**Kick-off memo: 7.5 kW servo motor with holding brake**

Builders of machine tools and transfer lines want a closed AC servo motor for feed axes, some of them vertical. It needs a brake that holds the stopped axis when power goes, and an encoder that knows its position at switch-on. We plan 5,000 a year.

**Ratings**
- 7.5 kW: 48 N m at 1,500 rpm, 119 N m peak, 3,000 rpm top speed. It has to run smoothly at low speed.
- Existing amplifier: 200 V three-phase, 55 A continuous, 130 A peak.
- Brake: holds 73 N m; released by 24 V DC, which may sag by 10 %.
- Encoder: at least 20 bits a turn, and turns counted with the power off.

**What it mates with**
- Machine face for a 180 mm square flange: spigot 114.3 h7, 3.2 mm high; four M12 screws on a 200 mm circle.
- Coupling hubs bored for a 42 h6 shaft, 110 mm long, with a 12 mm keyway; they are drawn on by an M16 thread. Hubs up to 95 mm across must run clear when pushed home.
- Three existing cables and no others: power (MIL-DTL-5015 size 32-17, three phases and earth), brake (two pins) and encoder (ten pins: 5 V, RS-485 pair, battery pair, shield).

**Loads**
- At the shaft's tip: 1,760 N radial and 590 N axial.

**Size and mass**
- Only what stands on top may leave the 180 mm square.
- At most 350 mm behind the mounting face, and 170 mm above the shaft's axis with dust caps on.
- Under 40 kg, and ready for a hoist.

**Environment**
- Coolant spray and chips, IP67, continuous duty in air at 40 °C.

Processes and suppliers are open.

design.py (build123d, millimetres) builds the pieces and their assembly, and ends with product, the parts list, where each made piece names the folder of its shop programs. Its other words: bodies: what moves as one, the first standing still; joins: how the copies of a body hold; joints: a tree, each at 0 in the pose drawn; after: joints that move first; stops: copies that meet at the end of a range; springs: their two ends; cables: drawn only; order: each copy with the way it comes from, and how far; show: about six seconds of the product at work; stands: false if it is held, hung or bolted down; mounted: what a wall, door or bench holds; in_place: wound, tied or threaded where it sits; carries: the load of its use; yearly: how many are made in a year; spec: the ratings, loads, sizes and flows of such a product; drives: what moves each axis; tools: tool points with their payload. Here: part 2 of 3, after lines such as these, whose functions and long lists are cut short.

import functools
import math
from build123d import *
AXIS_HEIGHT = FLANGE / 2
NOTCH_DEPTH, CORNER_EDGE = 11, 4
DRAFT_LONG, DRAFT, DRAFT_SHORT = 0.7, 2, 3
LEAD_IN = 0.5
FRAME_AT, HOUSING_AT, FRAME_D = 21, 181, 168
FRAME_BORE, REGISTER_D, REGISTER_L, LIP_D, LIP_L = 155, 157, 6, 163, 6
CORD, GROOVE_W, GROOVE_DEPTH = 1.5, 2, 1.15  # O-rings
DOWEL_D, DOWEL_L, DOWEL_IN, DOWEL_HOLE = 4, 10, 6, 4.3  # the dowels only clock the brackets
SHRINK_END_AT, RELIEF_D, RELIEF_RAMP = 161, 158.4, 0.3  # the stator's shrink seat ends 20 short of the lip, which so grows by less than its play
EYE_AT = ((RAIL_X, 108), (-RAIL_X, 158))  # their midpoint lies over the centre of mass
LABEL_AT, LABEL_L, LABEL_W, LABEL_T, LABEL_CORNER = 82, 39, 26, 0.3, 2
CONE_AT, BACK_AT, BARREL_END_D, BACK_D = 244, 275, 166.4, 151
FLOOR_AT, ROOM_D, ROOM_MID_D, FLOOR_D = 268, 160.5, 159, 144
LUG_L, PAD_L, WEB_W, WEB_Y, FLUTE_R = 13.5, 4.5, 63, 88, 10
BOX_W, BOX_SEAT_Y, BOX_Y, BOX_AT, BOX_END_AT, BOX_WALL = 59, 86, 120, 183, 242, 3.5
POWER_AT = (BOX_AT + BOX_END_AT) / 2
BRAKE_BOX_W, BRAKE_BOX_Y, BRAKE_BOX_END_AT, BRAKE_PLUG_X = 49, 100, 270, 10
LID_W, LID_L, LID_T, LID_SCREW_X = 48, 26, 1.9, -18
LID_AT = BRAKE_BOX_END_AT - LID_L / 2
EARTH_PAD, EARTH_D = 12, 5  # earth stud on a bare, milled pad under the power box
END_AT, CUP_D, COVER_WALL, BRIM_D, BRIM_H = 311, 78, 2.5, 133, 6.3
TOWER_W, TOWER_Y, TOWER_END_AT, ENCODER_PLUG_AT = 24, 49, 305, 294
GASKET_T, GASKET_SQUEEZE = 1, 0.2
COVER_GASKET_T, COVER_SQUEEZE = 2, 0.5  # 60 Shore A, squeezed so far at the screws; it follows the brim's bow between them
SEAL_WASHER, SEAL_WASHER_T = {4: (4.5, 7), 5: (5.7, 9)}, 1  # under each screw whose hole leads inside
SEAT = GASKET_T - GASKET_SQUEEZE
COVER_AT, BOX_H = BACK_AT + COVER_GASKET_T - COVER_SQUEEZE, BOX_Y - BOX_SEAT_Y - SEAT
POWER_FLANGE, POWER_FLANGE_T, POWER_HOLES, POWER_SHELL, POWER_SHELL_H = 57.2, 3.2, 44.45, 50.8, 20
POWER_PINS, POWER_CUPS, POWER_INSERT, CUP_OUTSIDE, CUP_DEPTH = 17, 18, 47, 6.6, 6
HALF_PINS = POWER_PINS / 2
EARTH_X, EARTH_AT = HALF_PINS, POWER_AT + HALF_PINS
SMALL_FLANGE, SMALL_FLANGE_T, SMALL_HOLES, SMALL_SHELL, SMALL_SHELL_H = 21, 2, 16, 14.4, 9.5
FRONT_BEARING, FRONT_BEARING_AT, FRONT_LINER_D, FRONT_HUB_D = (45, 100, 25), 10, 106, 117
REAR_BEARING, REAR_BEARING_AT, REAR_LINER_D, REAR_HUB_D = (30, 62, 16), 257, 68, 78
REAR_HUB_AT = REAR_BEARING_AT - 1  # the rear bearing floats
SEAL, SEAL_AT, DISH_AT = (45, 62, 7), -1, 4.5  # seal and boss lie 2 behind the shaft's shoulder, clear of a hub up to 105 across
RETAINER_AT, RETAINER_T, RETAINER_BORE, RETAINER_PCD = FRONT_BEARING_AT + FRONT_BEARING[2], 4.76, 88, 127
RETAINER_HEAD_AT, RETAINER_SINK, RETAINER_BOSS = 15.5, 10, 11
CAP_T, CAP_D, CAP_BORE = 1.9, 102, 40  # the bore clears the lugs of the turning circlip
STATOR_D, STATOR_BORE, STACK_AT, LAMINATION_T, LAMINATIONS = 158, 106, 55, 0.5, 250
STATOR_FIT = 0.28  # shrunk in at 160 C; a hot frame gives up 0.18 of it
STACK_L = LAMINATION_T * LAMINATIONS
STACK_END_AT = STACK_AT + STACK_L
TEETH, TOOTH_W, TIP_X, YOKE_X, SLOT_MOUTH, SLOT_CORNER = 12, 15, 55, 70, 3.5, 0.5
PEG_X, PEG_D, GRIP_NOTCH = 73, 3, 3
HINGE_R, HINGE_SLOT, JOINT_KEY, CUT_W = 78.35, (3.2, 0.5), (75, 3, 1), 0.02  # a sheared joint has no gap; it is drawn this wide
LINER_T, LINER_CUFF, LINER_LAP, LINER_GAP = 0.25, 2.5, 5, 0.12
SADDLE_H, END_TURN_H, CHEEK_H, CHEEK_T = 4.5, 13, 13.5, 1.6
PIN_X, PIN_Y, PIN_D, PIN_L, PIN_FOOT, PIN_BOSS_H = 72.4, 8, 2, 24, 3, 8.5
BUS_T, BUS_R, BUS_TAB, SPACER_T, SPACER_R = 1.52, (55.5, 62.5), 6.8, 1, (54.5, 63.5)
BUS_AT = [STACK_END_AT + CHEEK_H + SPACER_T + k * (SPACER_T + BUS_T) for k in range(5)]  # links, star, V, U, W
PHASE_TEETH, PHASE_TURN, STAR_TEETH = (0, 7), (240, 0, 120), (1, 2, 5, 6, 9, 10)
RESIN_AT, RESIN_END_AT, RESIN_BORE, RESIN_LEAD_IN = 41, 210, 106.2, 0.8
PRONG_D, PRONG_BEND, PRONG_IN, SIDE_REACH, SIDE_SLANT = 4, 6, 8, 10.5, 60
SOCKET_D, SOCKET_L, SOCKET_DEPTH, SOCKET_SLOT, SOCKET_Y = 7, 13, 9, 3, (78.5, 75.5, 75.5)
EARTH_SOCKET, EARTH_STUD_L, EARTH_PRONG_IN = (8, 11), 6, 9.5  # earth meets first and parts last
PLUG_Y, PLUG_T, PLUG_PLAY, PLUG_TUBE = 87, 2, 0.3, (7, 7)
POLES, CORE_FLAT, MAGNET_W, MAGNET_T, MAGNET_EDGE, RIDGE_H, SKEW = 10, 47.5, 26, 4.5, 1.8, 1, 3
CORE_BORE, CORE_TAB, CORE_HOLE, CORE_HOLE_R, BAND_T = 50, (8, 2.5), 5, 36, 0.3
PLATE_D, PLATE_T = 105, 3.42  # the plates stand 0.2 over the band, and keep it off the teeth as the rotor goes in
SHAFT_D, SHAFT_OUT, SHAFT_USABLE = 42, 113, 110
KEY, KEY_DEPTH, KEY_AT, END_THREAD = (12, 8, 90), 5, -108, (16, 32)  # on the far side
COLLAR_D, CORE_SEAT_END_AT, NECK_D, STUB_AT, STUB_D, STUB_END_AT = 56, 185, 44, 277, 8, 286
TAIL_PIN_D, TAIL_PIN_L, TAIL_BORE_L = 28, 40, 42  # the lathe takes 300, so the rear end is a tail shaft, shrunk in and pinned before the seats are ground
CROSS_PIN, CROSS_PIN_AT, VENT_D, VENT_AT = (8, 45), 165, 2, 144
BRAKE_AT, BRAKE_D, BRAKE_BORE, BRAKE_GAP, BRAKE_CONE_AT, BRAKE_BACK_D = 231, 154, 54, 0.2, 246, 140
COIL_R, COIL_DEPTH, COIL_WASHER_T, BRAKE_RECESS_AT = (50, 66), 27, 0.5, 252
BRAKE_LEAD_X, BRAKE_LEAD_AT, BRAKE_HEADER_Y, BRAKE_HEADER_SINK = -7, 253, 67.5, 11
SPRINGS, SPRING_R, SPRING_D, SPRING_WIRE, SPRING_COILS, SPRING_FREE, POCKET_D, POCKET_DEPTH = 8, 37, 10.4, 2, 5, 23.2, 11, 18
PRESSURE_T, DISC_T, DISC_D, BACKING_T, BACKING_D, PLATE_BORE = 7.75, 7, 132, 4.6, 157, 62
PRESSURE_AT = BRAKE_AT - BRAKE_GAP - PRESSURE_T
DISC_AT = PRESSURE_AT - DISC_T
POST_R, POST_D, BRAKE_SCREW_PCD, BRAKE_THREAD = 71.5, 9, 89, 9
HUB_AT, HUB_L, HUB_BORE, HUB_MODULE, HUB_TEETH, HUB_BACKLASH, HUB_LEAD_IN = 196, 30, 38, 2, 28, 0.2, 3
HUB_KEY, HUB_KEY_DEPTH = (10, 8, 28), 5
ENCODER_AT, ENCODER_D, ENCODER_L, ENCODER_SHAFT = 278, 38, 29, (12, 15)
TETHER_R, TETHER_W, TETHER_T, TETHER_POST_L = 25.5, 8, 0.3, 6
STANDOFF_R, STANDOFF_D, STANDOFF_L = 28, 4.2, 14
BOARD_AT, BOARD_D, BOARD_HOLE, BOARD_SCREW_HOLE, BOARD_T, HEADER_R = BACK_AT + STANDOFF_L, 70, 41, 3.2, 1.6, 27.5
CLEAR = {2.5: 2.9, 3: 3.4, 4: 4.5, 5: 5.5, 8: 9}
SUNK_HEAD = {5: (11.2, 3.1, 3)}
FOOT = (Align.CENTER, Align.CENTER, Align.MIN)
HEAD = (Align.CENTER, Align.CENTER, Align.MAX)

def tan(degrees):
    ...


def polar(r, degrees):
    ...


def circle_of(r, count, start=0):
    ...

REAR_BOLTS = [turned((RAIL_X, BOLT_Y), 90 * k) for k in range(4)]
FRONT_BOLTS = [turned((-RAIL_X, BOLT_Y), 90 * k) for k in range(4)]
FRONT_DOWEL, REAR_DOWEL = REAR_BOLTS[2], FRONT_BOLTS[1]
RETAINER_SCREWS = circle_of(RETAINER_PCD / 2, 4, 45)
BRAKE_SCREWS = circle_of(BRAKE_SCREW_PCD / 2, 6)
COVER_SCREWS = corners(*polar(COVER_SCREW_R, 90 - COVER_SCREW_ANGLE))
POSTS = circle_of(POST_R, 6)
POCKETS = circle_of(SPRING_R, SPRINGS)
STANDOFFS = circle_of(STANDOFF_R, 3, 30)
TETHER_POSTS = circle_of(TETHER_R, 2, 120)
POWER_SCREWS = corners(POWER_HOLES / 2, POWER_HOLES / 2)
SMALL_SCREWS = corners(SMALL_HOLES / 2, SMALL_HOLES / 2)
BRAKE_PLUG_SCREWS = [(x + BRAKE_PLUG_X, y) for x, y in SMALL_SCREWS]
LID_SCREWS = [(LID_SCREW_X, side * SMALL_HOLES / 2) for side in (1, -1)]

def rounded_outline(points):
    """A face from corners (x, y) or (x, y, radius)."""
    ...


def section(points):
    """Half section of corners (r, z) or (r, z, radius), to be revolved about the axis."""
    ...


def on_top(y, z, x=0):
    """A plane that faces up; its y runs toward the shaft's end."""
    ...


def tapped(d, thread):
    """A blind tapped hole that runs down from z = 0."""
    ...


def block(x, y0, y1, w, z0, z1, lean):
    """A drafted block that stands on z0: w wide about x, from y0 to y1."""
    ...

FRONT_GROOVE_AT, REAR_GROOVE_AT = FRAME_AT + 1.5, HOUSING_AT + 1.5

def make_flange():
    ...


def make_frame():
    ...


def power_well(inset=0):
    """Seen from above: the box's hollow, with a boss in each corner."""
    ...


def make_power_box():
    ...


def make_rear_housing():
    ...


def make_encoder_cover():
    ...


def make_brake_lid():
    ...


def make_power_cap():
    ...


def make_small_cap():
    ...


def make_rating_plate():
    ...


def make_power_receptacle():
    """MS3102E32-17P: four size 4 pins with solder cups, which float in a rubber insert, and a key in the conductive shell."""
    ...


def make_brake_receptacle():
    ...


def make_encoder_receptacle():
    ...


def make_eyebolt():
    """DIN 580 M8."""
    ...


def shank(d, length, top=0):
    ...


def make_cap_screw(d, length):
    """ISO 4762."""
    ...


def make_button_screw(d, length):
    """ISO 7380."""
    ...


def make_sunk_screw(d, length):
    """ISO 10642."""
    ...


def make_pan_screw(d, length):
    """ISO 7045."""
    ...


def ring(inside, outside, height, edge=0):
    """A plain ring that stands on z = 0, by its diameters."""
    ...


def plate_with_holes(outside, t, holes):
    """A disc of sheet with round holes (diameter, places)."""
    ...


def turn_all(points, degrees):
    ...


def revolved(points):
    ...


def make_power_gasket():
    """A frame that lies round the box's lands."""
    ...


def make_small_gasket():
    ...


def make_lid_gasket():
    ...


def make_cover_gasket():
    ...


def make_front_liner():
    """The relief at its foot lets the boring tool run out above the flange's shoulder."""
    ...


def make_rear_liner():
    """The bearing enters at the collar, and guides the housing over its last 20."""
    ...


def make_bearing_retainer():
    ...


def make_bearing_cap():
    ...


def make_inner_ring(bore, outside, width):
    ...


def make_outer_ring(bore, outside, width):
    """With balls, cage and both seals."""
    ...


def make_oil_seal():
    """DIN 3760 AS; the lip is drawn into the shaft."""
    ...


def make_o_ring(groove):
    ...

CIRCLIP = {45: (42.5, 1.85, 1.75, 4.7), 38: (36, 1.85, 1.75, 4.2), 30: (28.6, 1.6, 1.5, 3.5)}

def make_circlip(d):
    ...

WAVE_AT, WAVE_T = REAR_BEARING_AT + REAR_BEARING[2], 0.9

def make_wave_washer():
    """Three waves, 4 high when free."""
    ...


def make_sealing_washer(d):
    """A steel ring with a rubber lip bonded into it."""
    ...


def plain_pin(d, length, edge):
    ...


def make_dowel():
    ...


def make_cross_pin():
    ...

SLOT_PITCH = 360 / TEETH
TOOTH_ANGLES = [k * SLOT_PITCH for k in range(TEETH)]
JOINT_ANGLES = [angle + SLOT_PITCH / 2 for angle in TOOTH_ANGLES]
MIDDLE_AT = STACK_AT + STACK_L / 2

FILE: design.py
def slot_outline():
    """The slot between the first two teeth."""
    half, mouth = SLOT_PITCH / 2, SLOT_MOUTH / 2
    shoulder = (TIP_X - mouth * math.sin(math.radians(half))) / math.cos(math.radians(half))
    side = [(STATOR_BORE / 2 - 2, -mouth), (shoulder, -mouth), *turn_all([(TIP_X, TOOTH_W / 2, SLOT_CORNER), (YOKE_X, TOOTH_W / 2, SLOT_CORNER)], -half)]
    return turn_all([*side, (YOKE_X / math.cos(math.radians(half)), 0), *[(x, -y, *r) for x, y, *r in side[::-1]]], half)


def joint_cut(closing):
    """The line along which the yoke is sheared behind a slot on +x: out to the hinge's slot, or, with a key, right through."""
    start, (r, width, rise) = (YOKE_X, 0), JOINT_KEY
    return [start, (r - width / 2, 0), (r, rise), (r + width / 2, 0), (STATOR_D / 2, 0)] if closing else [start, (HINGE_R, 0)]


RIM_NOTCHES = [polar(STATOR_D / 2, angle) for angle in TOOTH_ANGLES + JOINT_ANGLES[-1:]]


def make_stator_lamination():
    """Twelve teeth, parted in the yoke. Eleven bridges at the rim, 0.5 wide, are the hinges at which the stack is opened for winding."""
    with BuildPart() as lamination:
        with BuildSketch():
            Circle((STATOR_D + STATOR_FIT) / 2)
            Circle(STATOR_BORE / 2, mode=Mode.SUBTRACT)
            with PolarLocations(0, TEETH):
                add(rounded_outline(slot_outline()), mode=Mode.SUBTRACT)
            with PolarLocations(PEG_X, TEETH):
                Circle(PEG_D / 2, mode=Mode.SUBTRACT)
            # the winder holds each tooth by its notch; one more marks the closing joint
            with Locations(*RIM_NOTCHES):
                Circle(GRIP_NOTCH / 2, mode=Mode.SUBTRACT)
            with PolarLocations(HINGE_R, TEETH - 1, SLOT_PITCH / 2, 360 - SLOT_PITCH):
                SlotOverall(*HINGE_SLOT, rotation=90, mode=Mode.SUBTRACT)
            for angle in JOINT_ANGLES:
                line = joint_cut(angle == JOINT_ANGLES[-1])
                sides = [(x, y - CUT_W / 2) for x, y in line] + [(x, y + CUT_W / 2) for x, y in line[::-1]]
                Polygon(*turn_all(sides, angle), align=None, mode=Mode.SUBTRACT)
        extrude(amount=LAMINATION_T)
    return lamination.part


def flank(x, gap):
    """The point at x that lies gap short of the slot's middle line."""
    return x, x * tan(SLOT_PITCH / 2) - gap / math.cos(math.radians(SLOT_PITCH / 2))


LINER_L, LINER_GAPS = STACK_L + 2 * LINER_CUFF, (LINER_GAP, LINER_GAP + LINER_T + 0.03)  # of the short and the long flap


def liner_line(inset):
    """From the short flap, down the tooth's tip, along its flank and up the yoke, to the end of the long flap that lies under the short one."""
    tip, yoke, side, r = TIP_X + inset, YOKE_X - inset, TOOTH_W / 2 + inset, SLOT_CORNER - inset
    (short, long), end = [gap + inset for gap in LINER_GAPS], TIP_X + 1 + polar(inset, SLOT_PITCH / 2)[1]
    return [flank(end + LINER_LAP, short), (*flank(tip, short), r), (tip, side, r), (yoke, side, r), (*flank(yoke, long), r), flank(end, long)]


def make_slot_liner():
    """A sleeve of film round one side of a coil; it stands out of the stack, over the insulators. Drawn about the middle of its length."""
    with BuildPart() as liner:
        extrude(rounded_outline(liner_line(0) + liner_line(LINER_T)[::-1]), amount=LINER_L / 2, both=True)
    return liner.part


COIL_X, COIL_IN, COIL_CORNER, COIL_GAP = (TIP_X + LINER_T + 0.1, YOKE_X - LINER_T - 0.1), TOOTH_W / 2 + LINER_T + 0.02, 2, 0.73
PINS = [(PIN_X, -PIN_Y), (PIN_X, PIN_Y)]  # start and end of the coil
COIL_END_D, COIL_END_H, PIN_EDGE, PIN_HOLE = 2.4, PIN_BOSS_H + 1.4, 0.3, PIN_D + 0.1


@functools.cache
def solid_insulator():
    """The saddle that the coil is wound over, between two cheeks; all three carry on the slot's faces behind the liner's cuff. The outer cheek holds the terminal pins."""
    inner, outer = TIP_X - CHEEK_T / 2, YOKE_X + CHEEK_T / 2
    with BuildPart() as saddle:
        add(block((inner + outer) / 2, -TOOTH_W / 2, TOOTH_W / 2, outer - inner, 0, SADDLE_H, 1))
        fillet(saddle.edges().filter_by(Axis.X).group_by(Axis.Z)[-1], COIL_CORNER)
    with BuildPart() as insulator:
        add(block(inner, -13, 13, CHEEK_T, 0, CHEEK_H, 1))
        add(block(outer, -18, 18, CHEEK_T, 0, CHEEK_H, 1))
        with Locations(*[(outer, y, PIN_BOSS_H) for _, y in PINS]):
            add(block(0, -2.4, 2.4, 6, CHEEK_H - PIN_BOSS_H, 0, DRAFT), mode=Mode.SUBTRACT)
        add(saddle.part)
        add(block(PEG_X, -PIN_Y, PIN_Y, 4.6, 0, CHEEK_T, 1))
        with Locations(*PINS):
            Cone(2.3, 2.1, PIN_BOSS_H, align=FOOT)
        with Locations(*[(x, y, PIN_FOOT) for x, y in PINS]):
            Cylinder(PIN_HOLE / 2, PIN_BOSS_H, align=FOOT, mode=Mode.SUBTRACT)
        with Locations((PEG_X, 0, 0)):
            Cone(PEG_D / 2 - 0.15, PEG_D / 2 - 0.05, 2, align=HEAD)
    return insulator.part


def make_tooth_insulator():
    """The saddle is cored out from below, on both sides of a rib."""
    wall = CHEEK_T - 0.2
    with BuildPart() as insulator:
        add(solid_insulator())
        with BuildSketch():
            with Locations(((TIP_X + YOKE_X) / 2, 0)):
                with GridLocations(0, (TOOTH_W - wall) / 2, 1, 2):
                    RectangleRounded(YOKE_X - TIP_X, (TOOTH_W - 3 * wall) / 2, 1)
        extrude(amount=SADDLE_H - wall - 0.2, taper=DRAFT_SHORT, mode=Mode.SUBTRACT)
    return insulator.part


def winding(x0, x1):
    """The outside of a coil, with both ends led to the pins; drawn about the middle of the stack."""
    with BuildPart() as outside:
        for x in (x0, x1):
            with BuildSketch(Plane.YZ.offset(x)):
                RectangleRounded(2 * flank(x, COIL_GAP)[1], STACK_L + 2 * END_TURN_H, 9)
        loft()
        with BuildSketch(Plane.YZ.offset(COIL_X[1] - 2)):
            with Locations(*[(y, STACK_L / 2 + COIL_END_H) for _, y in PINS]):
                Circle(COIL_END_D / 2)
        extrude(amount=PIN_X - 0.4 - COIL_X[1] + 2)
    return outside.part


def make_coil():
    """21 turns of two 1.5 mm wires, laid in six layers round one tooth."""
    with BuildPart() as coil:
        add(winding(*COIL_X))
        with BuildSketch(Plane.YZ.offset(TIP_X)):
            RectangleRounded(2 * COIL_IN, STACK_L + 2 * SADDLE_H, COIL_CORNER)
        extrude(amount=YOKE_X - TIP_X, mode=Mode.SUBTRACT)
        with Locations(*[(x, y, STACK_L / 2) for x, y in PINS]):
            Cylinder(PIN_D / 2, CHEEK_H, align=FOOT, mode=Mode.SUBTRACT)
    return coil.part


def make_terminal_pin():
    return plain_pin(PIN_D, PIN_L, PIN_EDGE)


PIN_R, PIN_ANGLE = math.hypot(PIN_X, PIN_Y), math.degrees(math.atan2(PIN_Y, PIN_X))

# The receptacle's cups for V, U and W, and their sockets, each on the middle plane of its ring: (x, z)
PHASE_AT = BUS_AT[2:]
CUPS = [(-HALF_PINS, POWER_AT + HALF_PINS), (HALF_PINS, POWER_AT - HALF_PINS), (-HALF_PINS, POWER_AT - HALF_PINS)]
SOCKETS = [(0, PHASE_AT[0] + BUS_T / 2), *[(x + math.copysign(math.sqrt(SIDE_REACH ** 2 - (bus + BUS_T / 2 - z) ** 2), x), bus + BUS_T / 2) for (x, z), bus in zip(CUPS[1:], PHASE_AT[1:])]]


def start_tabs(teeth):
    return [k * SLOT_PITCH - PIN_ANGLE for k in teeth]


LINK_TABS = [k * SLOT_PITCH + PIN_ANGLE for k in (0, 1)]


def bus_face(tabs, arc=None):
    """A ring of copper, or an arc of one, with a pierced tab at the angle of each pin."""
    root = BUS_R[1] - 2
    with BuildSketch() as bus:
        Circle(BUS_R[1])
        Circle(BUS_R[0], mode=Mode.SUBTRACT)
        if arc:
            Polygon((0, 0), polar(2 * BUS_R[1], arc[0]), polar(2 * BUS_R[1], arc[1]), align=None, mode=Mode.INTERSECT)
        for angle in tabs:
            with Locations(polar((root + PIN_R) / 2, angle)):
                SlotCenterToCenter(PIN_R - root, BUS_TAB, rotation=angle)
            with Locations(polar(PIN_R, angle)):
                Circle(PIN_HOLE / 2, mode=Mode.SUBTRACT)
    return bus.sketch


def bus_piece(face):
    with BuildPart() as bus:
        extrude(face, amount=BUS_T)
    return bus.part


def make_phase_ring():
    """One ring serves all phases: turned by a third, another of its three tongues lies under the power box and takes a socket."""
    with BuildSketch() as face:
        add(bus_face(start_tabs(PHASE_TEETH)))
        for (x, _), top, turn in zip(SOCKETS, SOCKET_Y, PHASE_TURN):
            end, root = top - SOCKET_L + SOCKET_SLOT, math.sqrt((sum(BUS_R) / 2) ** 2 - x ** 2)
            with Locations(Rot(0, 0, -turn) * Pos(x, (end + root) / 2)):
                RectangleRounded(SOCKET_D, end - root, 0.8)
    return bus_piece(face.sketch)


def make_star_ring():
    return bus_piece(bus_face(start_tabs(STAR_TEETH)))


def make_coil_link():
    return bus_piece(bus_face(LINK_TABS, (LINK_TABS[0] - 4, LINK_TABS[1] + 4)))


def make_ring_spacer():
    return ring(2 * SPACER_R[0], 2 * SPACER_R[1], SPACER_T)


def make_stator_resin():
    """Encases both ends of the winding with pins, rings and sockets, and closes the slots' mouths."""
    # what soaks in between the wires and into the frame's relief is not drawn
    bore, front, rear, edge = RESIN_BORE / 2, FRAME_BORE / 2, RELIEF_D / 2, RESIN_LEAD_IN
    with BuildPart() as resin:
        revolve(section([(bore + edge, RESIN_AT), (front, RESIN_AT), (front, STACK_AT), (bore, STACK_AT), (bore, RESIN_AT + edge)]), Axis.Z)
        revolve(section([(bore, STACK_END_AT), (rear, STACK_END_AT), (rear, RESIN_END_AT - edge), (rear - edge, RESIN_END_AT), (bore, RESIN_END_AT)]), Axis.Z)
        with BuildSketch(Plane.XY.offset(STACK_AT)):
            with PolarLocations(TIP_X, TEETH, SLOT_PITCH / 2):
                Rectangle(6, SLOT_MOUTH)
            Circle(bore, mode=Mode.SUBTRACT)
        extrude(amount=STACK_L)
        # room of the liners, coils, insulators and pins
        with BuildSketch(Plane.XY.offset(STACK_AT - LINER_CUFF)):
            RegularPolygon(YOKE_X, TEETH, major_radius=False, rotation=SLOT_PITCH / 2)
            RegularPolygon(TIP_X, TEETH, major_radius=False, rotation=SLOT_PITCH / 2, mode=Mode.SUBTRACT)
        extrude(amount=LINER_L, mode=Mode.SUBTRACT)
        with PolarLocations(0, TEETH):
            with Locations((0, 0, MIDDLE_AT)):
                add(winding(TIP_X - 0.4, YOKE_X + 0.4), mode=Mode.SUBTRACT)
            with Locations(Location((0, 0, STACK_AT), (180, 0, 0)), (0, 0, STACK_END_AT)):
                add(solid_insulator(), mode=Mode.SUBTRACT)
            with Locations(*[(x, y, STACK_END_AT + PIN_FOOT) for x, y in PINS]):
                Cylinder(PIN_HOLE / 2 + 0.05, PIN_L, align=FOOT, mode=Mode.SUBTRACT)
            with Locations(*[(x, y, STACK_AT - PIN_FOOT) for x, y in PINS]):
                Cylinder(PIN_HOLE / 2 + 0.05, PIN_BOSS_H - PIN_FOOT, align=HEAD, mode=Mode.SUBTRACT)
        # room of the rings and sockets, and a funnel to each socket
        with Locations(*[(0, 0, z - SPACER_T) for z in BUS_AT]):
            add(make_ring_spacer(), mode=Mode.SUBTRACT)
        with Locations(*[Location((0, 0, BUS_AT[0]), (0, 0, turn)) for turn in TOOTH_ANGLES[::2]]):
            add(make_coil_link(), mode=Mode.SUBTRACT)
        with Locations((0, 0, BUS_AT[1])):
            add(make_star_ring(), mode=Mode.SUBTRACT)
        with Locations(*[Location((0, 0, z), (0, 0, turn)) for z, turn in zip(PHASE_AT, PHASE_TURN)]):
            add(make_phase_ring(), mode=Mode.SUBTRACT)
        with Locations(*[on_top(y, z, x) for (x, z), y in zip(SOCKETS, SOCKET_Y)]):
            Cylinder(SOCKET_D / 2 + 0.02, SOCKET_L, align=HEAD, mode=Mode.SUBTRACT)
            Cone(PRONG_D / 2 + 0.8, PRONG_D / 2 + 2.3, 3, align=FOOT, mode=Mode.SUBTRACT)
    return resin.part


# ---------------------------------------------------------------- rotor

PLATE_AT = STACK_AT - PLATE_T
MAGNET_L = STACK_L / 2
FRONT_CLIP_AT, HUB_CLIP_AT, REAR_CLIP_AT = FRONT_BEARING_AT - CIRCLIP[45][1], HUB_AT + HUB_L, WAVE_AT
BEARING_FIT, CORE_FIT, TAIL_FIT, KEY_FIT = 0.012, 0.06, 0.04, 0.04  # k5 seats; core shrunk on; tail shrunk in; P9 keyway
CODE_THREAD, CODE_CENTRE, TAIL_DRILL, PIN_FIT = 10, 5.5, 25, 0.02

# Steps of the shaft and of its tail: diameter, where it ends
TAIL_AT = CORE_SEAT_END_AT - TAIL_PIN_L
SHAFT_STEPS = [(SHAFT_D - 0.008, SHAFT_USABLE - SHAFT_OUT), (FRONT_BEARING[0] + BEARING_FIT, RETAINER_AT), (COLLAR_D, PLATE_AT), (CORE_BORE + CORE_FIT, CORE_SEAT_END_AT)]
TAIL_STEPS = [(TAIL_PIN_D + TAIL_FIT, CORE_SEAT_END_AT), (NECK_D, HUB_AT), (HUB_BORE - 0.02, REAR_BEARING_AT), (REAR_BEARING[0] + BEARING_FIT, STUB_AT), (STUB_D - 0.01, STUB_END_AT)]
SHAFT_GROOVES, TAIL_GROOVES = [(FRONT_CLIP_AT, 45)], [(HUB_CLIP_AT, HUB_BORE), (REAR_CLIP_AT, 30)]
SHAFT_EDGE = 0.8


def stepped_outline(start, steps):
    """(r, z) from front to back, each step with its lead-in."""
    points, widest = [], steps.index(max(steps))
    for k, (d, end) in enumerate(steps):
        r = d / 2
        points += [(r - SHAFT_EDGE, start), (r, start + SHAFT_EDGE)] if k <= widest else [(r, start)]
        points += [(r, end - SHAFT_EDGE), (r - SHAFT_EDGE, end)] if k >= widest else [(r, end)]
        start = end
    return points


def keyway(floor, z0, z1, width):
    """The room of a keyway that faces the far side."""
    with BuildPart() as room:
        with BuildSketch(Plane(origin=(-floor, 0, (z0 + z1) / 2), x_dir=(0, 0, 1), z_dir=(-1, 0, 0))):
            SlotOverall(z1 - z0, width)
        extrude(amount=12)
    return room.part


KEYWAYS = [(SHAFT_D / 2 - KEY_DEPTH, KEY_AT, KEY_AT + KEY[2], KEY[0] - KEY_FIT), (CORE_BORE / 2 - CORE_TAB[1] - 0.2, PLATE_AT - 1, CORE_SEAT_END_AT + CORE_TAB[0], CORE_TAB[0]),
           (HUB_BORE / 2 - HUB_KEY_DEPTH, HUB_AT + 1, HUB_AT + 1 + HUB_KEY[2], HUB_KEY[0])]


def stepped_shaft(start, steps, grooves, keyways):
    with BuildPart() as shaft:
        revolve(section([(0, start), *stepped_outline(start, steps), (0, steps[-1][1])]), Axis.Z)
        for z, d in grooves:
            with Locations((0, 0, z)):
                add(ring(CIRCLIP[d][0], d + 2, CIRCLIP[d][1]), mode=Mode.SUBTRACT)
        for way in keyways:
            add(keyway(*way), mode=Mode.SUBTRACT)
    return shaft.part


def centre_hole(mouth):
    """60 degrees, down from z = 0."""
    return revolved([(0, 0), (mouth / 2, 0), (0, -mouth / 2 / tan(30))])


def make_shaft():
    bore, end, floor = TAIL_PIN_D / 2, CORE_SEAT_END_AT, CORE_SEAT_END_AT - TAIL_BORE_L
    with BuildPart() as shaft:
        add(stepped_shaft(-SHAFT_OUT, SHAFT_STEPS, SHAFT_GROOVES, KEYWAYS[:2]))
        with Locations(Location((0, 0, -SHAFT_OUT), (180, 0, 0))):
            add(tapped(*END_THREAD), mode=Mode.SUBTRACT)
            add(centre_hole(END_THREAD[0] + 2), mode=Mode.SUBTRACT)
        revolve(section([(0, end), (bore + 1, end), (bore, end - 1 / tan(30)), (bore, floor), (TAIL_DRILL / 2, floor), (0, floor - TAIL_DRILL / 2 * tan(20))]), Axis.Z, mode=Mode.SUBTRACT)
        with Locations(on_top(0, CROSS_PIN_AT)):
            Cylinder((CROSS_PIN[0] - PIN_FIT) / 2, COLLAR_D, mode=Mode.SUBTRACT)
        with Locations(on_top(0, VENT_AT)):
            Cylinder(VENT_D / 2, COLLAR_D / 2, align=FOOT, mode=Mode.SUBTRACT)
    return shaft.part


def make_tail_shaft():
    with BuildPart() as tail:
        add(stepped_shaft(TAIL_AT, TAIL_STEPS, TAIL_GROOVES, KEYWAYS[2:]))
        with Locations((0, 0, STUB_END_AT)):
            add(tapped(4, CODE_THREAD), mode=Mode.SUBTRACT)
        with Locations((0, 0, STUB_END_AT), Location((0, 0, TAIL_AT), (180, 0, 0))):
            add(centre_hole(CODE_CENTRE), mode=Mode.SUBTRACT)
        with Locations(on_top(0, CROSS_PIN_AT)):
            Cylinder((CROSS_PIN[0] - PIN_FIT) / 2, COLLAR_D, mode=Mode.SUBTRACT)
    return tail.part


def make_key(width, height, length):
    """ISO 773 form A, lying along x."""
    with BuildPart() as key:
        with BuildSketch():
            SlotOverall(length, width)
        extrude(amount=height)
        chamfer(key.edges().filter_by(Plane.XY), 0.4)
    return key.part


def core_outline():
    """Ten flats, with a ridge between each two magnets; turned by half the skew, so that a lamination laid over gives the second row."""
    edge, top = MAGNET_W / 2 + 0.1, CORE_FLAT + RIDGE_H
    side = [(top, -edge), (CORE_FLAT, -edge), (CORE_FLAT, edge), (top, edge)]
    return [p for k in range(POLES) for p in turn_all(side, 360 * k / POLES + SKEW / 2)]


CORE_HOLES = circle_of(CORE_HOLE_R, POLES, SKEW / 2)


def make_rotor_lamination():
    with BuildPart() as lamination:
        with BuildSketch():
            Polygon(*core_outline(), align=None)
            Circle(CORE_BORE / 2, mode=Mode.SUBTRACT)
            with Locations((-CORE_BORE / 2, 0)):
                Rectangle(2 * CORE_TAB[1], CORE_TAB[0] - 0.1)
            with Locations(*CORE_HOLES):
                Circle(CORE_HOLE / 2, mode=Mode.SUBTRACT)
        extrude(amount=LAMINATION_T)
    return lamination.part


def make_magnet():
    """A loaf: thinner at the edges, for little cogging."""
    with BuildPart() as magnet:
        with BuildSketch():
            with BuildLine():
                Polyline((MAGNET_EDGE, MAGNET_W / 2), (0, MAGNET_W / 2), (0, -MAGNET_W / 2), (MAGNET_EDGE, -MAGNET_W / 2))
                ThreePointArc((MAGNET_EDGE, -MAGNET_W / 2), (MAGNET_T, 0), (MAGNET_EDGE, MAGNET_W / 2))
            make_face()
        extrude(amount=MAGNET_L)
    return magnet.part


def make_rotor_band():
    return ring(2 * (CORE_FLAT + MAGNET_T), 2 * (CORE_FLAT + MAGNET_T + BAND_T), STACK_L)


def make_balance_plate():
    bore = CORE_BORE / 2
    return revolved([(bore, 0), (PLATE_D / 2, 0), (PLATE_D / 2, PLATE_T), (bore + LEAD_IN, PLATE_T), (bore, PLATE_T - LEAD_IN)])


# ---------------------------------------------------------------- brake

BRAKE_L = FLOOR_AT - BRAKE_AT
BACKING_AT = DISC_AT - BACKING_T
POST_L, POST_THREAD, LEAD_WAY = BRAKE_AT - DISC_AT, 12, 6
POST_BORE, POST_EDGE, POTTING_T, BRAKE_COIL_AT = 5.3, 0.3, 1, BRAKE_AT + 2


def brake_lead_way():
    """From the groove to the floor that the header stands on."""
    with BuildPart() as way:
        with Locations(on_top(BRAKE_HEADER_Y, BRAKE_LEAD_AT - BRAKE_AT, BRAKE_LEAD_X)):
            Cylinder(LEAD_WAY / 2, BRAKE_HEADER_Y - COIL_R[1] + 2, align=HEAD)
    return way.part


def make_brake_body():
    bore, out, back, pilot = BRAKE_BORE / 2, BRAKE_D / 2, BRAKE_BACK_D / 2, REAR_HUB_D / 2
    cone, recess = BRAKE_CONE_AT - BRAKE_AT, BRAKE_RECESS_AT - BRAKE_AT
    with BuildPart() as body:
        revolve(section([(bore, 0), (out, 0), (out, cone), (back, BRAKE_L), (pilot + 1, BRAKE_L), (pilot, BRAKE_L - 1), (pilot, recess), (bore, recess)]), Axis.Z)
        add(ring(2 * COIL_R[0], 2 * COIL_R[1], COIL_DEPTH), mode=Mode.SUBTRACT)
        with Locations(*POCKETS):
            Cylinder(POCKET_D / 2, POCKET_DEPTH, align=FOOT, mode=Mode.SUBTRACT)
        with Locations(*[Location((x, y, 0), (180, 0, 0)) for x, y in POSTS]):
            add(tapped(5, POST_THREAD), mode=Mode.SUBTRACT)
        # the fixing holes are blind, in the inner pole
        with Locations(*[(x, y, BRAKE_L) for x, y in BRAKE_SCREWS]):
            add(tapped(5, BRAKE_THREAD), mode=Mode.SUBTRACT)
        with Locations(on_top(BRAKE_HEADER_Y, BRAKE_LEAD_AT - BRAKE_AT, BRAKE_LEAD_X)):
            Cylinder(BRAKE_HEADER_SINK / 2, out - BRAKE_HEADER_Y, align=FOOT, mode=Mode.SUBTRACT)
        add(brake_lead_way(), mode=Mode.SUBTRACT)
    return body.part


def make_brake_coil():
    """900 turns of 0.56 mm self-bonding wire, 23 ohms, wrapped in glass tape."""
    return ring(2 * (COIL_R[0] + POTTING_T), 2 * (COIL_R[1] - POTTING_T), BRAKE_AT + COIL_DEPTH - COIL_WASHER_T - BRAKE_COIL_AT)


def make_coil_washer():
    """Covers the floor of the brake's groove."""
    return ring(2 * COIL_R[0] + 0.4, 2 * COIL_R[1] - 0.4, COIL_WASHER_T)


def make_brake_potting():
    (r0, r1), t, top, floor = COIL_R, POTTING_T, BRAKE_COIL_AT - BRAKE_AT, COIL_DEPTH - COIL_WASHER_T
    with BuildPart() as potting:
        revolve(section([(r0, t / 2), (r1, t / 2), (r1, floor), (r0, floor)]), Axis.Z)
        add(brake_lead_way())
        with Locations((0, 0, top)):
            add(make_brake_coil(), mode=Mode.SUBTRACT)
    return potting.part


SPRING_L = POCKET_DEPTH + BRAKE_GAP


def make_brake_spring():
    return ring(SPRING_D - 2 * SPRING_WIRE, SPRING_D, SPRING_L)


def make_brake_post():
    r, edge = POST_D / 2, POST_EDGE
    return revolved([(POST_BORE / 2, 0), (r - edge, 0), (r, edge), (r, POST_L - edge), (r - edge, POST_L), (POST_BORE / 2, POST_L)])


NOTCH_W = POST_D + 0.5


def pressure_plate_face():
    with BuildSketch() as face:
        Circle(BRAKE_D / 2)
        Circle(PLATE_BORE / 2, mode=Mode.SUBTRACT)
        with PolarLocations(POST_R + POST_D / 2, len(POSTS)):
            SlotCenterToCenter(POST_D, NOTCH_W, mode=Mode.SUBTRACT)
    return face.sketch


def make_pressure_plate():
    with BuildPart() as plate:
        extrude(pressure_plate_face(), amount=PRESSURE_T)
    return plate.part


def make_backing_plate():
    head, high, _ = SUNK_HEAD[5]
    with BuildPart() as plate:
        add(plate_with_holes(BACKING_D, BACKING_T, [(PLATE_BORE, [(0, 0)]), (CLEAR[5], POSTS)]))
        with Locations(*POSTS):
            Cone(head / 2, head / 2 - high, high, align=FOOT, mode=Mode.SUBTRACT)
    return plate.part


def teeth_face(root, tip, play):
    """Involute teeth of 20 degrees between two radii, thicker than nominal by play; a tooth lies on +x."""
    pitch = HUB_MODULE * HUB_TEETH / 2
    base = pitch * math.cos(math.radians(20))
    involute = lambda r: math.degrees(math.sqrt(max(r / base, 1) ** 2 - 1) - math.acos(min(base / r, 1)))
    half = lambda r: 90 / HUB_TEETH + math.degrees(play / 2 / pitch) + involute(pitch) - involute(r)
    radii = (root, (root + tip) / 2, tip)
    with BuildSketch() as face:
        with BuildLine():
            for k in range(HUB_TEETH):
                a, b = 360 * k / HUB_TEETH, 360 * (k + 1) / HUB_TEETH
                ThreePointArc([polar(r, a - half(r)) for r in radii])
                ThreePointArc(polar(tip, a - half(tip)), polar(tip, a), polar(tip, a + half(tip)))
                ThreePointArc([polar(r, a + half(r)) for r in radii[::-1]])
                Line(polar(root, a + half(root)), polar(root, b - half(root)))
        make_face()
    return face.sketch


HUB_PITCH_R = HUB_MODULE * HUB_TEETH / 2
HUB_TIP_R, HUB_WAY = HUB_PITCH_R + HUB_MODULE, HUB_BORE / 2 + 3.3


def make_brake_hub():
    bore = HUB_BORE / 2
    with BuildPart() as hub:
        extrude(teeth_face(HUB_PITCH_R - 1.25 * HUB_MODULE, HUB_TIP_R, -HUB_BACKLASH), amount=HUB_L)
        revolve(section([(HUB_TIP_R - HUB_LEAD_IN, HUB_L), (HUB_TIP_R + 1, HUB_L - HUB_LEAD_IN - 1), (HUB_TIP_R + 1, HUB_L)]), Axis.Z, mode=Mode.SUBTRACT)
        revolve(section([(0, 0), (bore + 1, 0), (bore, 1), (bore, HUB_L), (0, HUB_L)]), Axis.Z, mode=Mode.SUBTRACT)
        Box(HUB_WAY, HUB_KEY[0], HUB_L, align=(Align.MIN, Align.CENTER, Align.MIN), mode=Mode.SUBTRACT)
    return hub.part


LINING_R, DISC_WEB, DISC_STOCK, DISC_TIP_R = 55, 5, 0.3, HUB_PITCH_R - 0.8 * HUB_MODULE

def disc_moulding():
    """Only the raised rim rubs; it has stock on both faces."""
    out, step, middle, low, high = DISC_D / 2, (DISC_T - DISC_WEB) / 2, DISC_T / 2, -DISC_STOCK, DISC_T + DISC_STOCK
    with BuildPart() as moulding:
        revolve(section([(0, step), (LINING_R - step, step), (LINING_R + DISC_STOCK, low), (out - 0.2, low), (out, middle), (out - 0.2, high), (LINING_R + DISC_STOCK, high),
                         (LINING_R - step, DISC_T - step), (0, DISC_T - step)]), Axis.Z)
        extrude(teeth_face(DISC_TIP_R, HUB_TIP_R + 0.4, 0), amount=DISC_T, mode=Mode.SUBTRACT)
        # lead-in of the teeth
        revolve(section([(0, step), (DISC_TIP_R + 1.5, step), (DISC_TIP_R - 1.5, step + 2), (0, step + 2)]), Axis.Z, mode=Mode.SUBTRACT)
    return moulding.part


def make_friction_disc():
    """Faced to within 0.02, as disc, pressure plate and posts together set the brake's gap."""
    with BuildPart() as disc:
        add(disc_moulding())
        Cylinder(DISC_D, DISC_T, align=FOOT, mode=Mode.INTERSECT)
    return disc.part


# ---------------------------------------------------------------- encoder and wiring

TETHER_AT, GRIP = BACK_AT + TETHER_POST_L, 0.04


def make_encoder_shaft():
    """Its hollow end sits on the stub, against the shoulder."""
    bore, out, length, hole, floor = STUB_D / 2, ENCODER_SHAFT[0] / 2, ENCODER_SHAFT[1], CLEAR[4] / 2, STUB_END_AT - STUB_AT + 1
    return revolved([(bore + LEAD_IN, 0), (out, 0), (out, length), (hole, length), (hole, floor), (bore, floor), (bore, LEAD_IN)])


def make_encoder_body():
    """With bearings, disc and electronics; the tether stops it from turning and gives 0.5 along the shaft."""
    with BuildPart() as body:
        add(ring(ENCODER_SHAFT[0] + 0.1, ENCODER_D, ENCODER_L, LEAD_IN))
        with BuildSketch(Plane.XY.offset(TETHER_AT - ENCODER_AT)):
            SlotCenterPoint((0, 0), TETHER_POSTS[0], TETHER_W)
            Circle(ENCODER_D / 2 + 2)
            Circle(ENCODER_D / 2 - 1, mode=Mode.SUBTRACT)
            with Locations(*TETHER_POSTS):
                Circle(CLEAR[3] / 2 + 0.1, mode=Mode.SUBTRACT)
        extrude(amount=TETHER_T)
    return body.part


def make_standoff():
    return ring(3, STANDOFF_D, STANDOFF_L)


def make_tether_post():
    return ring(3, STANDOFF_D, TETHER_POST_L)


def make_encoder_board():
    return plate_with_holes(BOARD_D, BOARD_T, [(BOARD_HOLE, [(0, 0)]), (BOARD_SCREW_HOLE, STANDOFFS)])


# Upright headers: length, width, height, floor, and the plug's height. JST GH with six and eight ways; Molex Micro-Fit with two
HARNESS_GH, SENSOR_GH, MICRO_FIT = (10.75, 4.25, 4.05, 1.6, 5.7), (13.25, 4.25, 4.05, 1.6, 5.7), (6.65, 7.37, 9.9, 2.9, 17.6)
HEADER_WALL = 0.7


def header(length, width, height, floor, _):
    with BuildPart() as shell:
        Box(length, width, height, align=FOOT)
        with Locations((0, 0, floor)):
            Box(length - 2 * HEADER_WALL - GRIP, width - 2 * HEADER_WALL, height, align=FOOT, mode=Mode.SUBTRACT)
    return shell.part


def plug(length, width, height, floor, plug_height):
    with BuildPart() as body:
        Box(length - 2 * HEADER_WALL, width - 2 * HEADER_WALL, plug_height, align=FOOT)
        with Locations((0, 0, plug_height)):
            Box(length, width, plug_height + floor - height - 0.5, align=HEAD)
    return body.part


def make_encoder_header():
    return header(*HARNESS_GH)


def make_encoder_plug():
    return plug(*HARNESS_GH)


def make_sensor_header():
    return header(*SENSOR_GH)


def make_sensor_plug():
    return plug(*SENSOR_GH)


def make_brake_header():
    return header(*MICRO_FIT)


def make_brake_plug():
    return plug(*MICRO_FIT)


POWER_Y, EARTH_WASHER, PRONG_EDGE = BOX_Y + SEAT, (5.3, 10, 0.5), 0.8  # DIN 137, pressed flat
PRONG_Y, EARTH_SOCKET_Y = POWER_Y - POWER_CUPS + CUP_DEPTH, BOX_SEAT_Y + EARTH_WASHER[2]
EARTH_PRONG_L = PRONG_Y - EARTH_SOCKET_Y - EARTH_SOCKET[1] + EARTH_PRONG_IN

# Cranked prongs: sideways reach, angle of both bends, and height
MIDDLE_PRONG = (math.dist(CUPS[0], SOCKETS[0]), 90, PRONG_Y - SOCKET_Y[0] + PRONG_IN)
SIDE_PRONG = (SIDE_REACH, SIDE_SLANT, PRONG_Y - SOCKET_Y[1] + PRONG_IN)


def prong_straights(reach, angle, height):
    """In the cup, between the bends, and down to the tip."""
    cos, sin = polar(1, angle)
    first, slant = CUP_DEPTH + 0.5, (reach - 2 * PRONG_BEND * (1 - cos)) / sin
    return first, slant, height - first - 2 * PRONG_BEND * sin - slant * cos


def cranked_prong(reach, angle, height):
    """Hangs from z = 0, and is cranked toward +x."""
    first, slant, _ = prong_straights(reach, angle, height)
    knee = first + PRONG_BEND * tan(angle / 2)
    with BuildPart() as prong:
        with BuildLine(Plane.XZ) as path:
            FilletPolyline((0, 0), (0, -knee), (reach, -knee - reach / tan(angle)), (reach, -height), radius=PRONG_BEND)
        with BuildSketch():
            Circle(PRONG_D / 2)
        sweep(path=path.line)
        ends = prong.faces().filter_by(Plane.XY)
        chamfer(ends.edges(), PRONG_EDGE)
    return prong.part


def make_middle_prong():
    return cranked_prong(*MIDDLE_PRONG)


def make_side_prong():
    return cranked_prong(*SIDE_PRONG)


def make_earth_prong():
    return plain_pin(PRONG_D, EARTH_PRONG_L, PRONG_EDGE)


def socket_bore(depth):
    """Down from z = 0, with its lead-in; the lamellas are drawn into the prong."""
    r = (PRONG_D - GRIP) / 2
    return revolved([(0, 0), (r + 0.8, 0), (r, -0.8), (r, -depth), (0, -depth)])


def make_phase_socket():
    """Hangs from z = 0; its slotted end straddles the ring's tongue."""
    with BuildPart() as socket:
        Cylinder(SOCKET_D / 2, SOCKET_L, align=HEAD)
        add(socket_bore(SOCKET_DEPTH), mode=Mode.SUBTRACT)
        with Locations((0, 0, -SOCKET_L)):
            Box(SOCKET_D + 1, BUS_T + GRIP, SOCKET_SLOT, align=FOOT, mode=Mode.SUBTRACT)
    return socket.part


def make_earth_socket():
    key, height = EARTH_SOCKET
    with BuildPart() as socket:
        with BuildSketch():
            RegularPolygon(key / 2, 6, major_radius=False)
        extrude(amount=height)
        revolve(section([*shank(EARTH_D, EARTH_STUD_L), (0, 0)]), Axis.Z)
        with Locations((0, 0, height)):
            add(socket_bore(EARTH_PRONG_IN + 0.5), mode=Mode.SUBTRACT)
    return socket.part


def make_earth_washer():
    return ring(*EARTH_WASHER)


def make_plug_body():
    """Holds the three prongs on their centres, slides down the box as their guide, and shuts the box off from the brake's dust. The prongs fit one way only."""
    prongs, grip, (tube, length) = [(x, POWER_AT - z) for x, z in SOCKETS], (PRONG_D - GRIP) / 2, PLUG_TUBE
    with BuildPart() as body:
        extrude(Plane.XY.offset(PLUG_T) * power_well(PLUG_PLAY), amount=-PLUG_T, taper=15)
        with Locations(*prongs):
            Cone(tube / 2 - 0.2, tube / 2, length, align=HEAD)
        fillet(body.faces().filter_by(Plane.XY).filter_by_position(Axis.Z, 0, 0)[0].inner_wires().edges(), 0.5)
        with Locations(*prongs):
            add(revolved([(0, PLUG_T), (grip, PLUG_T), (grip, -1), (grip + 0.2, -length), (0, -length)]), mode=Mode.SUBTRACT)
        with Locations((EARTH_X, POWER_AT - EARTH_AT)):
            Cone(EARTH_WASHER[1] / 2 + 0.8, EARTH_WASHER[1] / 2 + 0.6, PLUG_T, align=FOOT, mode=Mode.SUBTRACT)
    return body.part


# ---------------------------------------------------------------- assembly

AXIS = Location(Plane(origin=(0, 0, AXIS_HEIGHT), x_dir=(0, -1, 0), z_dir=(-1, 0, 0)))
FRONT, REAR, UP, DOWN = [1, 0, 0], [-1, 0, 0], [0, 0, 1], [0, 0, -1]
LID_Y, ENCODER_PLUG_Y = BRAKE_BOX_Y + SEAT, TOWER_Y + SEAT
BRAKE_PLUG_Y = LID_Y + LID_T + SEAT
SMALL_PLUGS = [(BRAKE_PLUG_Y, LID_AT, BRAKE_PLUG_X), (ENCODER_PLUG_Y, ENCODER_PLUG_AT, 0)]
BOARD_TOP_AT, SUNK = BOARD_AT + BOARD_T, GASKET_SQUEEZE / 2


def at(z, x=0, y=0, turn=0):
    """A place on the motor, facing back."""
    return AXIS * Rot(0, 0, turn) * Pos(x, y, z)


def facing_front(z, x=0, y=0, turn=0):
    return at(z, x, y, turn) * Rot(180, 0, 0)


def upright(y, z, x=0):
    return AXIS * Location(on_top(y, z, x))


def in_cup(cup, socket):
    """A prong's place: on the floor of its cup, with x toward its socket."""
    toward = math.degrees(math.atan2(cup[1] - socket[1], socket[0] - cup[0]))
    return upright(PRONG_Y, cup[1], cup[0]) * Rot(0, 0, toward)


def in_keyway(floor, z0, z1, width):
    return AXIS * Location(Plane(origin=(-floor, 0, (z0 + z1) / 2), x_dir=(0, 0, 1), z_dir=(-1, 0, 0)))


if __name__ == "__main__":
    stator_lamination, rotor_lamination, magnet, coil = make_stator_lamination(), make_rotor_lamination(), make_magnet(), make_coil()
    slot_liner, insulator, pin, spacer, phase_ring, link = make_slot_liner(), make_tooth_insulator(), make_terminal_pin(), make_ring_spacer(), make_phase_ring(), make_coil_link()
    balance_plate, spring, post, standoff, dowel, eyebolt = make_balance_plate(), make_brake_spring(), make_brake_post(), make_standoff(), make_dowel(), make_eyebolt()
    small_cap, small_gasket, power_gasket = make_small_cap(), make_small_gasket(), make_power_gasket()
    flange_screw, housing_screw, retainer_screw, m4_screw = make_cap_screw(8, 25), make_cap_screw(8, 30), make_cap_screw(5, 25), make_cap_screw(4, 14)
    brake_screw, post_screw, power_screw = make_button_screw(5, 16), make_sunk_screw(5, 30), make_pan_screw(4, 45)
    m3_screw, long_screw, short_screw = make_pan_screw(3, 6), make_pan_screw(2.5, 12), make_pan_screw(2.5, 8)
    small_washer, retainer_washer = make_sealing_washer(4), make_sealing_washer(5)
    phase_socket, side_prong, tether_post = make_phase_socket(), make_side_prong(), make_tether_post()
    assembly = Compound(children=[
        AXIS * make_frame(),  # Frame-1
        AXIS * make_flange(),  # Flange-1
        AXIS * make_rear_housing(),  # Rear housing-1
        AXIS * make_encoder_cover(),  # Encoder cover-1
        *[facing_front(NOTCH_DEPTH, x, y) * flange_screw for x, y in FRONT_BOLTS],  # Flange screw
        *[at(HOUSING_AT + LUG_L, x, y) * housing_screw for x, y in REAR_BOLTS],  # Housing screw
        *[at(COVER_AT + BRIM_H, x, y) * small_washer for x, y in COVER_SCREWS],  # Sealing washer
        *[at(COVER_AT + BRIM_H + SEAL_WASHER_T, x, y) * m4_screw for x, y in COVER_SCREWS],  # Cover screw
        at(FRAME_AT + DOWEL_IN - DOWEL_L, *FRONT_DOWEL) * dowel,  # Dowel-1
        at(HOUSING_AT - DOWEL_IN, *REAR_DOWEL) * dowel,  # Dowel-2
        at(FRONT_GROOVE_AT + GROOVE_W / 2) * make_o_ring(REGISTER_D - 2 * GROOVE_DEPTH),  # Front O-ring-1
        at(REAR_GROOVE_AT + GROOVE_W / 2) * make_o_ring(LIP_D - 2 * GROOVE_DEPTH),  # Rear O-ring-1
        at(BACK_AT - COVER_SQUEEZE / 2) * make_cover_gasket(),  # Cover gasket-1
        *[upright(AXIS_HEIGHT, z, x) * eyebolt for x, z in EYE_AT],  # Eyebolt
        at(LABEL_AT) * make_rating_plate(),  # Rating plate-1
        *[at(STACK_AT + k * LAMINATION_T) * stator_lamination for k in range(LAMINATIONS)],  # Stator lamination
        *[at(MIDDLE_AT, turn=a) * Rot(over, 0, 0) * slot_liner for over in (0, 180) for a in TOOTH_ANGLES],  # Slot liner
        *[facing_front(STACK_AT, turn=a) * insulator for a in TOOTH_ANGLES],  # Tooth insulator
        *[at(STACK_END_AT, turn=a) * insulator for a in TOOTH_ANGLES],  # Tooth insulator
        *[at(MIDDLE_AT, turn=a) * coil for a in TOOTH_ANGLES],  # Coil
        *[at(STACK_END_AT + PIN_FOOT, x, y, a) * pin for x, y in PINS for a in TOOTH_ANGLES],  # Terminal pin
        *[at(z - SPACER_T) * spacer for z in BUS_AT],  # Ring spacer
        at(BUS_AT[1]) * make_star_ring(),  # Star ring-1
        *[at(z, turn=a) * phase_ring for z, a in zip(PHASE_AT, PHASE_TURN)],  # Phase ring
        *[at(BUS_AT[0], turn=a) * link for a in TOOTH_ANGLES[::2]],  # Coil link
        *[upright(y, z, x) * phase_socket for (x, z), y in zip(SOCKETS, SOCKET_Y)],  # Phase socket
        AXIS * make_stator_resin(),  # Stator resin-1
        AXIS * make_shaft(),  # Shaft-1
        AXIS * make_tail_shaft(),  # Tail shaft-1
        upright(-CROSS_PIN[1] / 2, CROSS_PIN_AT) * make_cross_pin(),  # Cross pin-1
        in_keyway(*KEYWAYS[0]) * make_key(*KEY),  # Shaft key-1
        *[at(STACK_AT + k * LAMINATION_T) * rotor_lamination for k in range(LAMINATIONS // 2)],  # Rotor lamination
        *[facing_front(MIDDLE_AT + (k + 1) * LAMINATION_T) * rotor_lamination for k in range(LAMINATIONS // 2)],  # Rotor lamination
        *[at(z, CORE_FLAT, 0, 360 * k / POLES + skew / 2) * magnet for z, skew in ((STACK_AT, SKEW), (MIDDLE_AT, -SKEW)) for k in range(POLES)],  # Magnet
        at(STACK_AT) * make_rotor_band(),  # Rotor band-1
        *[facing_front(z + PLATE_T) * balance_plate for z in (PLATE_AT, STACK_END_AT)],  # Balance plate
        at(FRONT_BEARING_AT) * make_front_liner(),  # Front liner-1
        at(FRONT_BEARING_AT) * make_inner_ring(*FRONT_BEARING),  # Front bearing inner-1
        at(FRONT_BEARING_AT) * make_outer_ring(*FRONT_BEARING),  # Front bearing outer-1
        at(FRONT_BEARING_AT - CIRCLIP[45][2]) * make_circlip(45),  # Front circlip-1
        at(RETAINER_AT) * make_bearing_retainer(),  # Bearing retainer-1
        *[facing_front(RETAINER_HEAD_AT, x, y) * retainer_washer for x, y in RETAINER_SCREWS],  # Retainer washer
        *[facing_front(RETAINER_HEAD_AT - SEAL_WASHER_T, x, y) * retainer_screw for x, y in RETAINER_SCREWS],  # Retainer screw
        at(SEAL_AT) * make_oil_seal(),  # Oil seal-1
        at(REAR_HUB_AT) * make_rear_liner(),  # Rear liner-1
        at(REAR_BEARING_AT) * make_inner_ring(*REAR_BEARING),  # Rear bearing inner-1
        at(REAR_BEARING_AT) * make_outer_ring(*REAR_BEARING),  # Rear bearing outer-1
        at(REAR_CLIP_AT) * make_circlip(30),  # Rear circlip-1
        at(WAVE_AT) * make_wave_washer(),  # Wave washer-1
        at(BACK_AT) * make_bearing_cap(),  # Bearing cap-1
        at(BRAKE_AT) * make_brake_body(),  # Brake body-1
        at(BRAKE_AT + COIL_DEPTH - COIL_WASHER_T) * make_coil_washer(),  # Coil washer-1
        at(BRAKE_COIL_AT) * make_brake_coil(),  # Brake coil-1
        upright(BRAKE_HEADER_Y, BRAKE_LEAD_AT, BRAKE_LEAD_X) * make_brake_header(),  # Brake header-1
        upright(BRAKE_HEADER_Y + MICRO_FIT[3], BRAKE_LEAD_AT, BRAKE_LEAD_X) * make_brake_plug(),  # Brake plug-1
        at(BRAKE_AT) * make_brake_potting(),  # Brake potting-1
        *[at(BRAKE_AT - BRAKE_GAP, x, y) * spring for x, y in POCKETS],  # Brake spring
        at(PRESSURE_AT) * make_pressure_plate(),  # Pressure plate-1
        at(DISC_AT) * make_friction_disc(),  # Friction disc-1
        at(BACKING_AT) * make_backing_plate(),  # Backing plate-1
        *[at(DISC_AT, x, y) * post for x, y in POSTS],  # Brake post
        *[facing_front(BACKING_AT, x, y) * post_screw for x, y in POSTS],  # Post screw
        *[at(BACK_AT + CAP_T, x, y) * brake_screw for x, y in BRAKE_SCREWS],  # Brake screw
        at(HUB_AT, turn=180) * make_brake_hub(),  # Brake hub-1
        in_keyway(*KEYWAYS[2]) * make_key(*HUB_KEY),  # Hub key-1
        at(HUB_CLIP_AT) * make_circlip(HUB_BORE),  # Hub circlip-1
        at(STUB_AT) * make_encoder_shaft(),  # Encoder shaft-1
        at(ENCODER_AT) * make_encoder_body(),  # Encoder body-1
        at(STUB_AT + ENCODER_SHAFT[1]) * m4_screw,  # Code screw-1
        *[at(BACK_AT, x, y) * tether_post for x, y in TETHER_POSTS],  # Tether post
        *[at(TETHER_AT + TETHER_T, x, y) * m3_screw for x, y in TETHER_POSTS],  # Tether screw
        *[at(BACK_AT, x, y) * standoff for x, y in STANDOFFS],  # Standoff
        at(BOARD_AT) * make_encoder_board(),  # Encoder board-1
        *[at(BOARD_TOP_AT, x, y) * m3_screw for x, y in STANDOFFS],  # Board screw
        at(BOARD_TOP_AT, 0, HEADER_R, 90) * make_encoder_header(),  # Encoder header-1
        at(BOARD_TOP_AT + HARNESS_GH[3], 0, HEADER_R, 90) * make_encoder_plug(),  # Encoder plug-1
        at(BOARD_TOP_AT, 0, HEADER_R, -90) * make_sensor_header(),  # Sensor header-1
        at(BOARD_TOP_AT + SENSOR_GH[3], 0, HEADER_R, -90) * make_sensor_plug(),  # Sensor plug-1
        upright(BOX_SEAT_Y + SEAT, POWER_AT) * make_power_box(),  # Power box-1
        *[upright(y - SUNK, POWER_AT) * power_gasket for y in (BOX_SEAT_Y, BOX_Y)],  # Power gasket
        upright(POWER_Y, POWER_AT) * make_power_receptacle(),  # Power receptacle-1
        *[upright(POWER_Y + POWER_FLANGE_T, POWER_AT) * Pos(x, y) * small_washer for x, y in POWER_SCREWS],  # Sealing washer
        *[upright(POWER_Y + POWER_FLANGE_T + SEAL_WASHER_T, POWER_AT) * Pos(x, y) * power_screw for x, y in POWER_SCREWS],  # Power screw
        upright(POWER_Y + POWER_FLANGE_T, POWER_AT) * make_power_cap(),  # Power cap-1
        in_cup(CUPS[0], SOCKETS[0]) * make_middle_prong(),  # Middle prong-1
        *[in_cup(cup, socket) * side_prong for cup, socket in zip(CUPS[1:], SOCKETS[1:])],  # Side prong
        upright(PRONG_Y - EARTH_PRONG_L, EARTH_AT, EARTH_X) * make_earth_prong(),  # Earth prong-1
        upright(PLUG_Y, POWER_AT) * make_plug_body(),  # Plug body-1
        upright(BOX_SEAT_Y, EARTH_AT, EARTH_X) * make_earth_washer(),  # Earth washer-1
        upright(EARTH_SOCKET_Y, EARTH_AT, EARTH_X) * make_earth_socket(),  # Earth socket-1
        upright(BRAKE_BOX_Y - SUNK, LID_AT) * make_lid_gasket(),  # Lid gasket-1
        upright(LID_Y, LID_AT) * make_brake_lid(),  # Brake lid-1
        *[upright(y - SEAT - SUNK, z, x) * small_gasket for y, z, x in SMALL_PLUGS],  # Small gasket
        upright(*SMALL_PLUGS[0]) * make_brake_receptacle(),  # Brake receptacle-1
        upright(*SMALL_PLUGS[1]) * make_encoder_receptacle(),  # Encoder receptacle-1
        *[upright(BRAKE_PLUG_Y + SMALL_FLANGE_T, LID_AT) * Pos(x, y) * long_screw for x, y in BRAKE_PLUG_SCREWS],  # Long screw
        *[upright(LID_Y + LID_T, LID_AT) * Pos(x, y) * short_screw for x, y in LID_SCREWS],  # Short screw
        *[upright(ENCODER_PLUG_Y + SMALL_FLANGE_T, ENCODER_PLUG_AT) * Pos(x, y) * short_screw for x, y in SMALL_SCREWS],  # Short screw
        *[upright(y + SMALL_FLANGE_T, z, x) * small_cap for y, z, x in SMALL_PLUGS],  # Small cap
    ])


# ---------------------------------------------------------------- product

def point(x, y, z):
    """From the motor's coordinates to the product's."""
    return [-z, -x, y + AXIS_HEIGHT]


def way(x, y, z):
    return [-z, -x, y]


def copies(name, count, first=1):
    return [f"{name}-{k}" for k in range(first, first + count)]


def made(name, material, finish=None, **words):
    return {name: {"folder": name.lower().replace(" ", "_"), "material": material, **({"finish": finish} if finish else {}), **words}}


def bought(name, sold_as, finish=None, **words):
    return {name: {"bought": sold_as, **({"finish": finish} if finish else {}), **words}}


def put(names, side, travel):
    return {"put": names if isinstance(names, list) else [names], "from": side, "travel": travel}


def lead(d, finish, *stations):
    """A wire through (place, direction) in the motor's coordinates."""
    return {"d": d, "finish": finish, "through": [["stator", point(*place), way(*heading)] for place, heading in stations]}


BLACK, BLACK_STEEL, ZINC = "#1b1c20 paint", "blackened steel", "zinc steel"
STATOR_SHEETS, ROTOR_SHEETS = copies("Stator lamination", LAMINATIONS), copies("Rotor lamination", LAMINATIONS)
COILS, STARTS, ENDS = copies("Coil", TEETH), copies("Terminal pin", TEETH), copies("Terminal pin", TEETH, TEETH + 1)
FRONT_INSULATORS, REAR_INSULATORS = copies("Tooth insulator", TEETH), copies("Tooth insulator", TEETH, TEETH + 1)
LINERS, MAGNETS, LINKS = copies("Slot liner", 2 * TEETH), copies("Magnet", 2 * POLES), copies("Coil link", TEETH // 2)
RINGS, SPACERS, BRAKE_SPRINGS = ["Star ring-1", *copies("Phase ring", 3)], copies("Ring spacer", len(BUS_AT)), copies("Brake spring", SPRINGS)
PHASE_SOCKETS, PRONGS = copies("Phase socket", 3), ["Middle prong-1", *copies("Side prong", 2)]
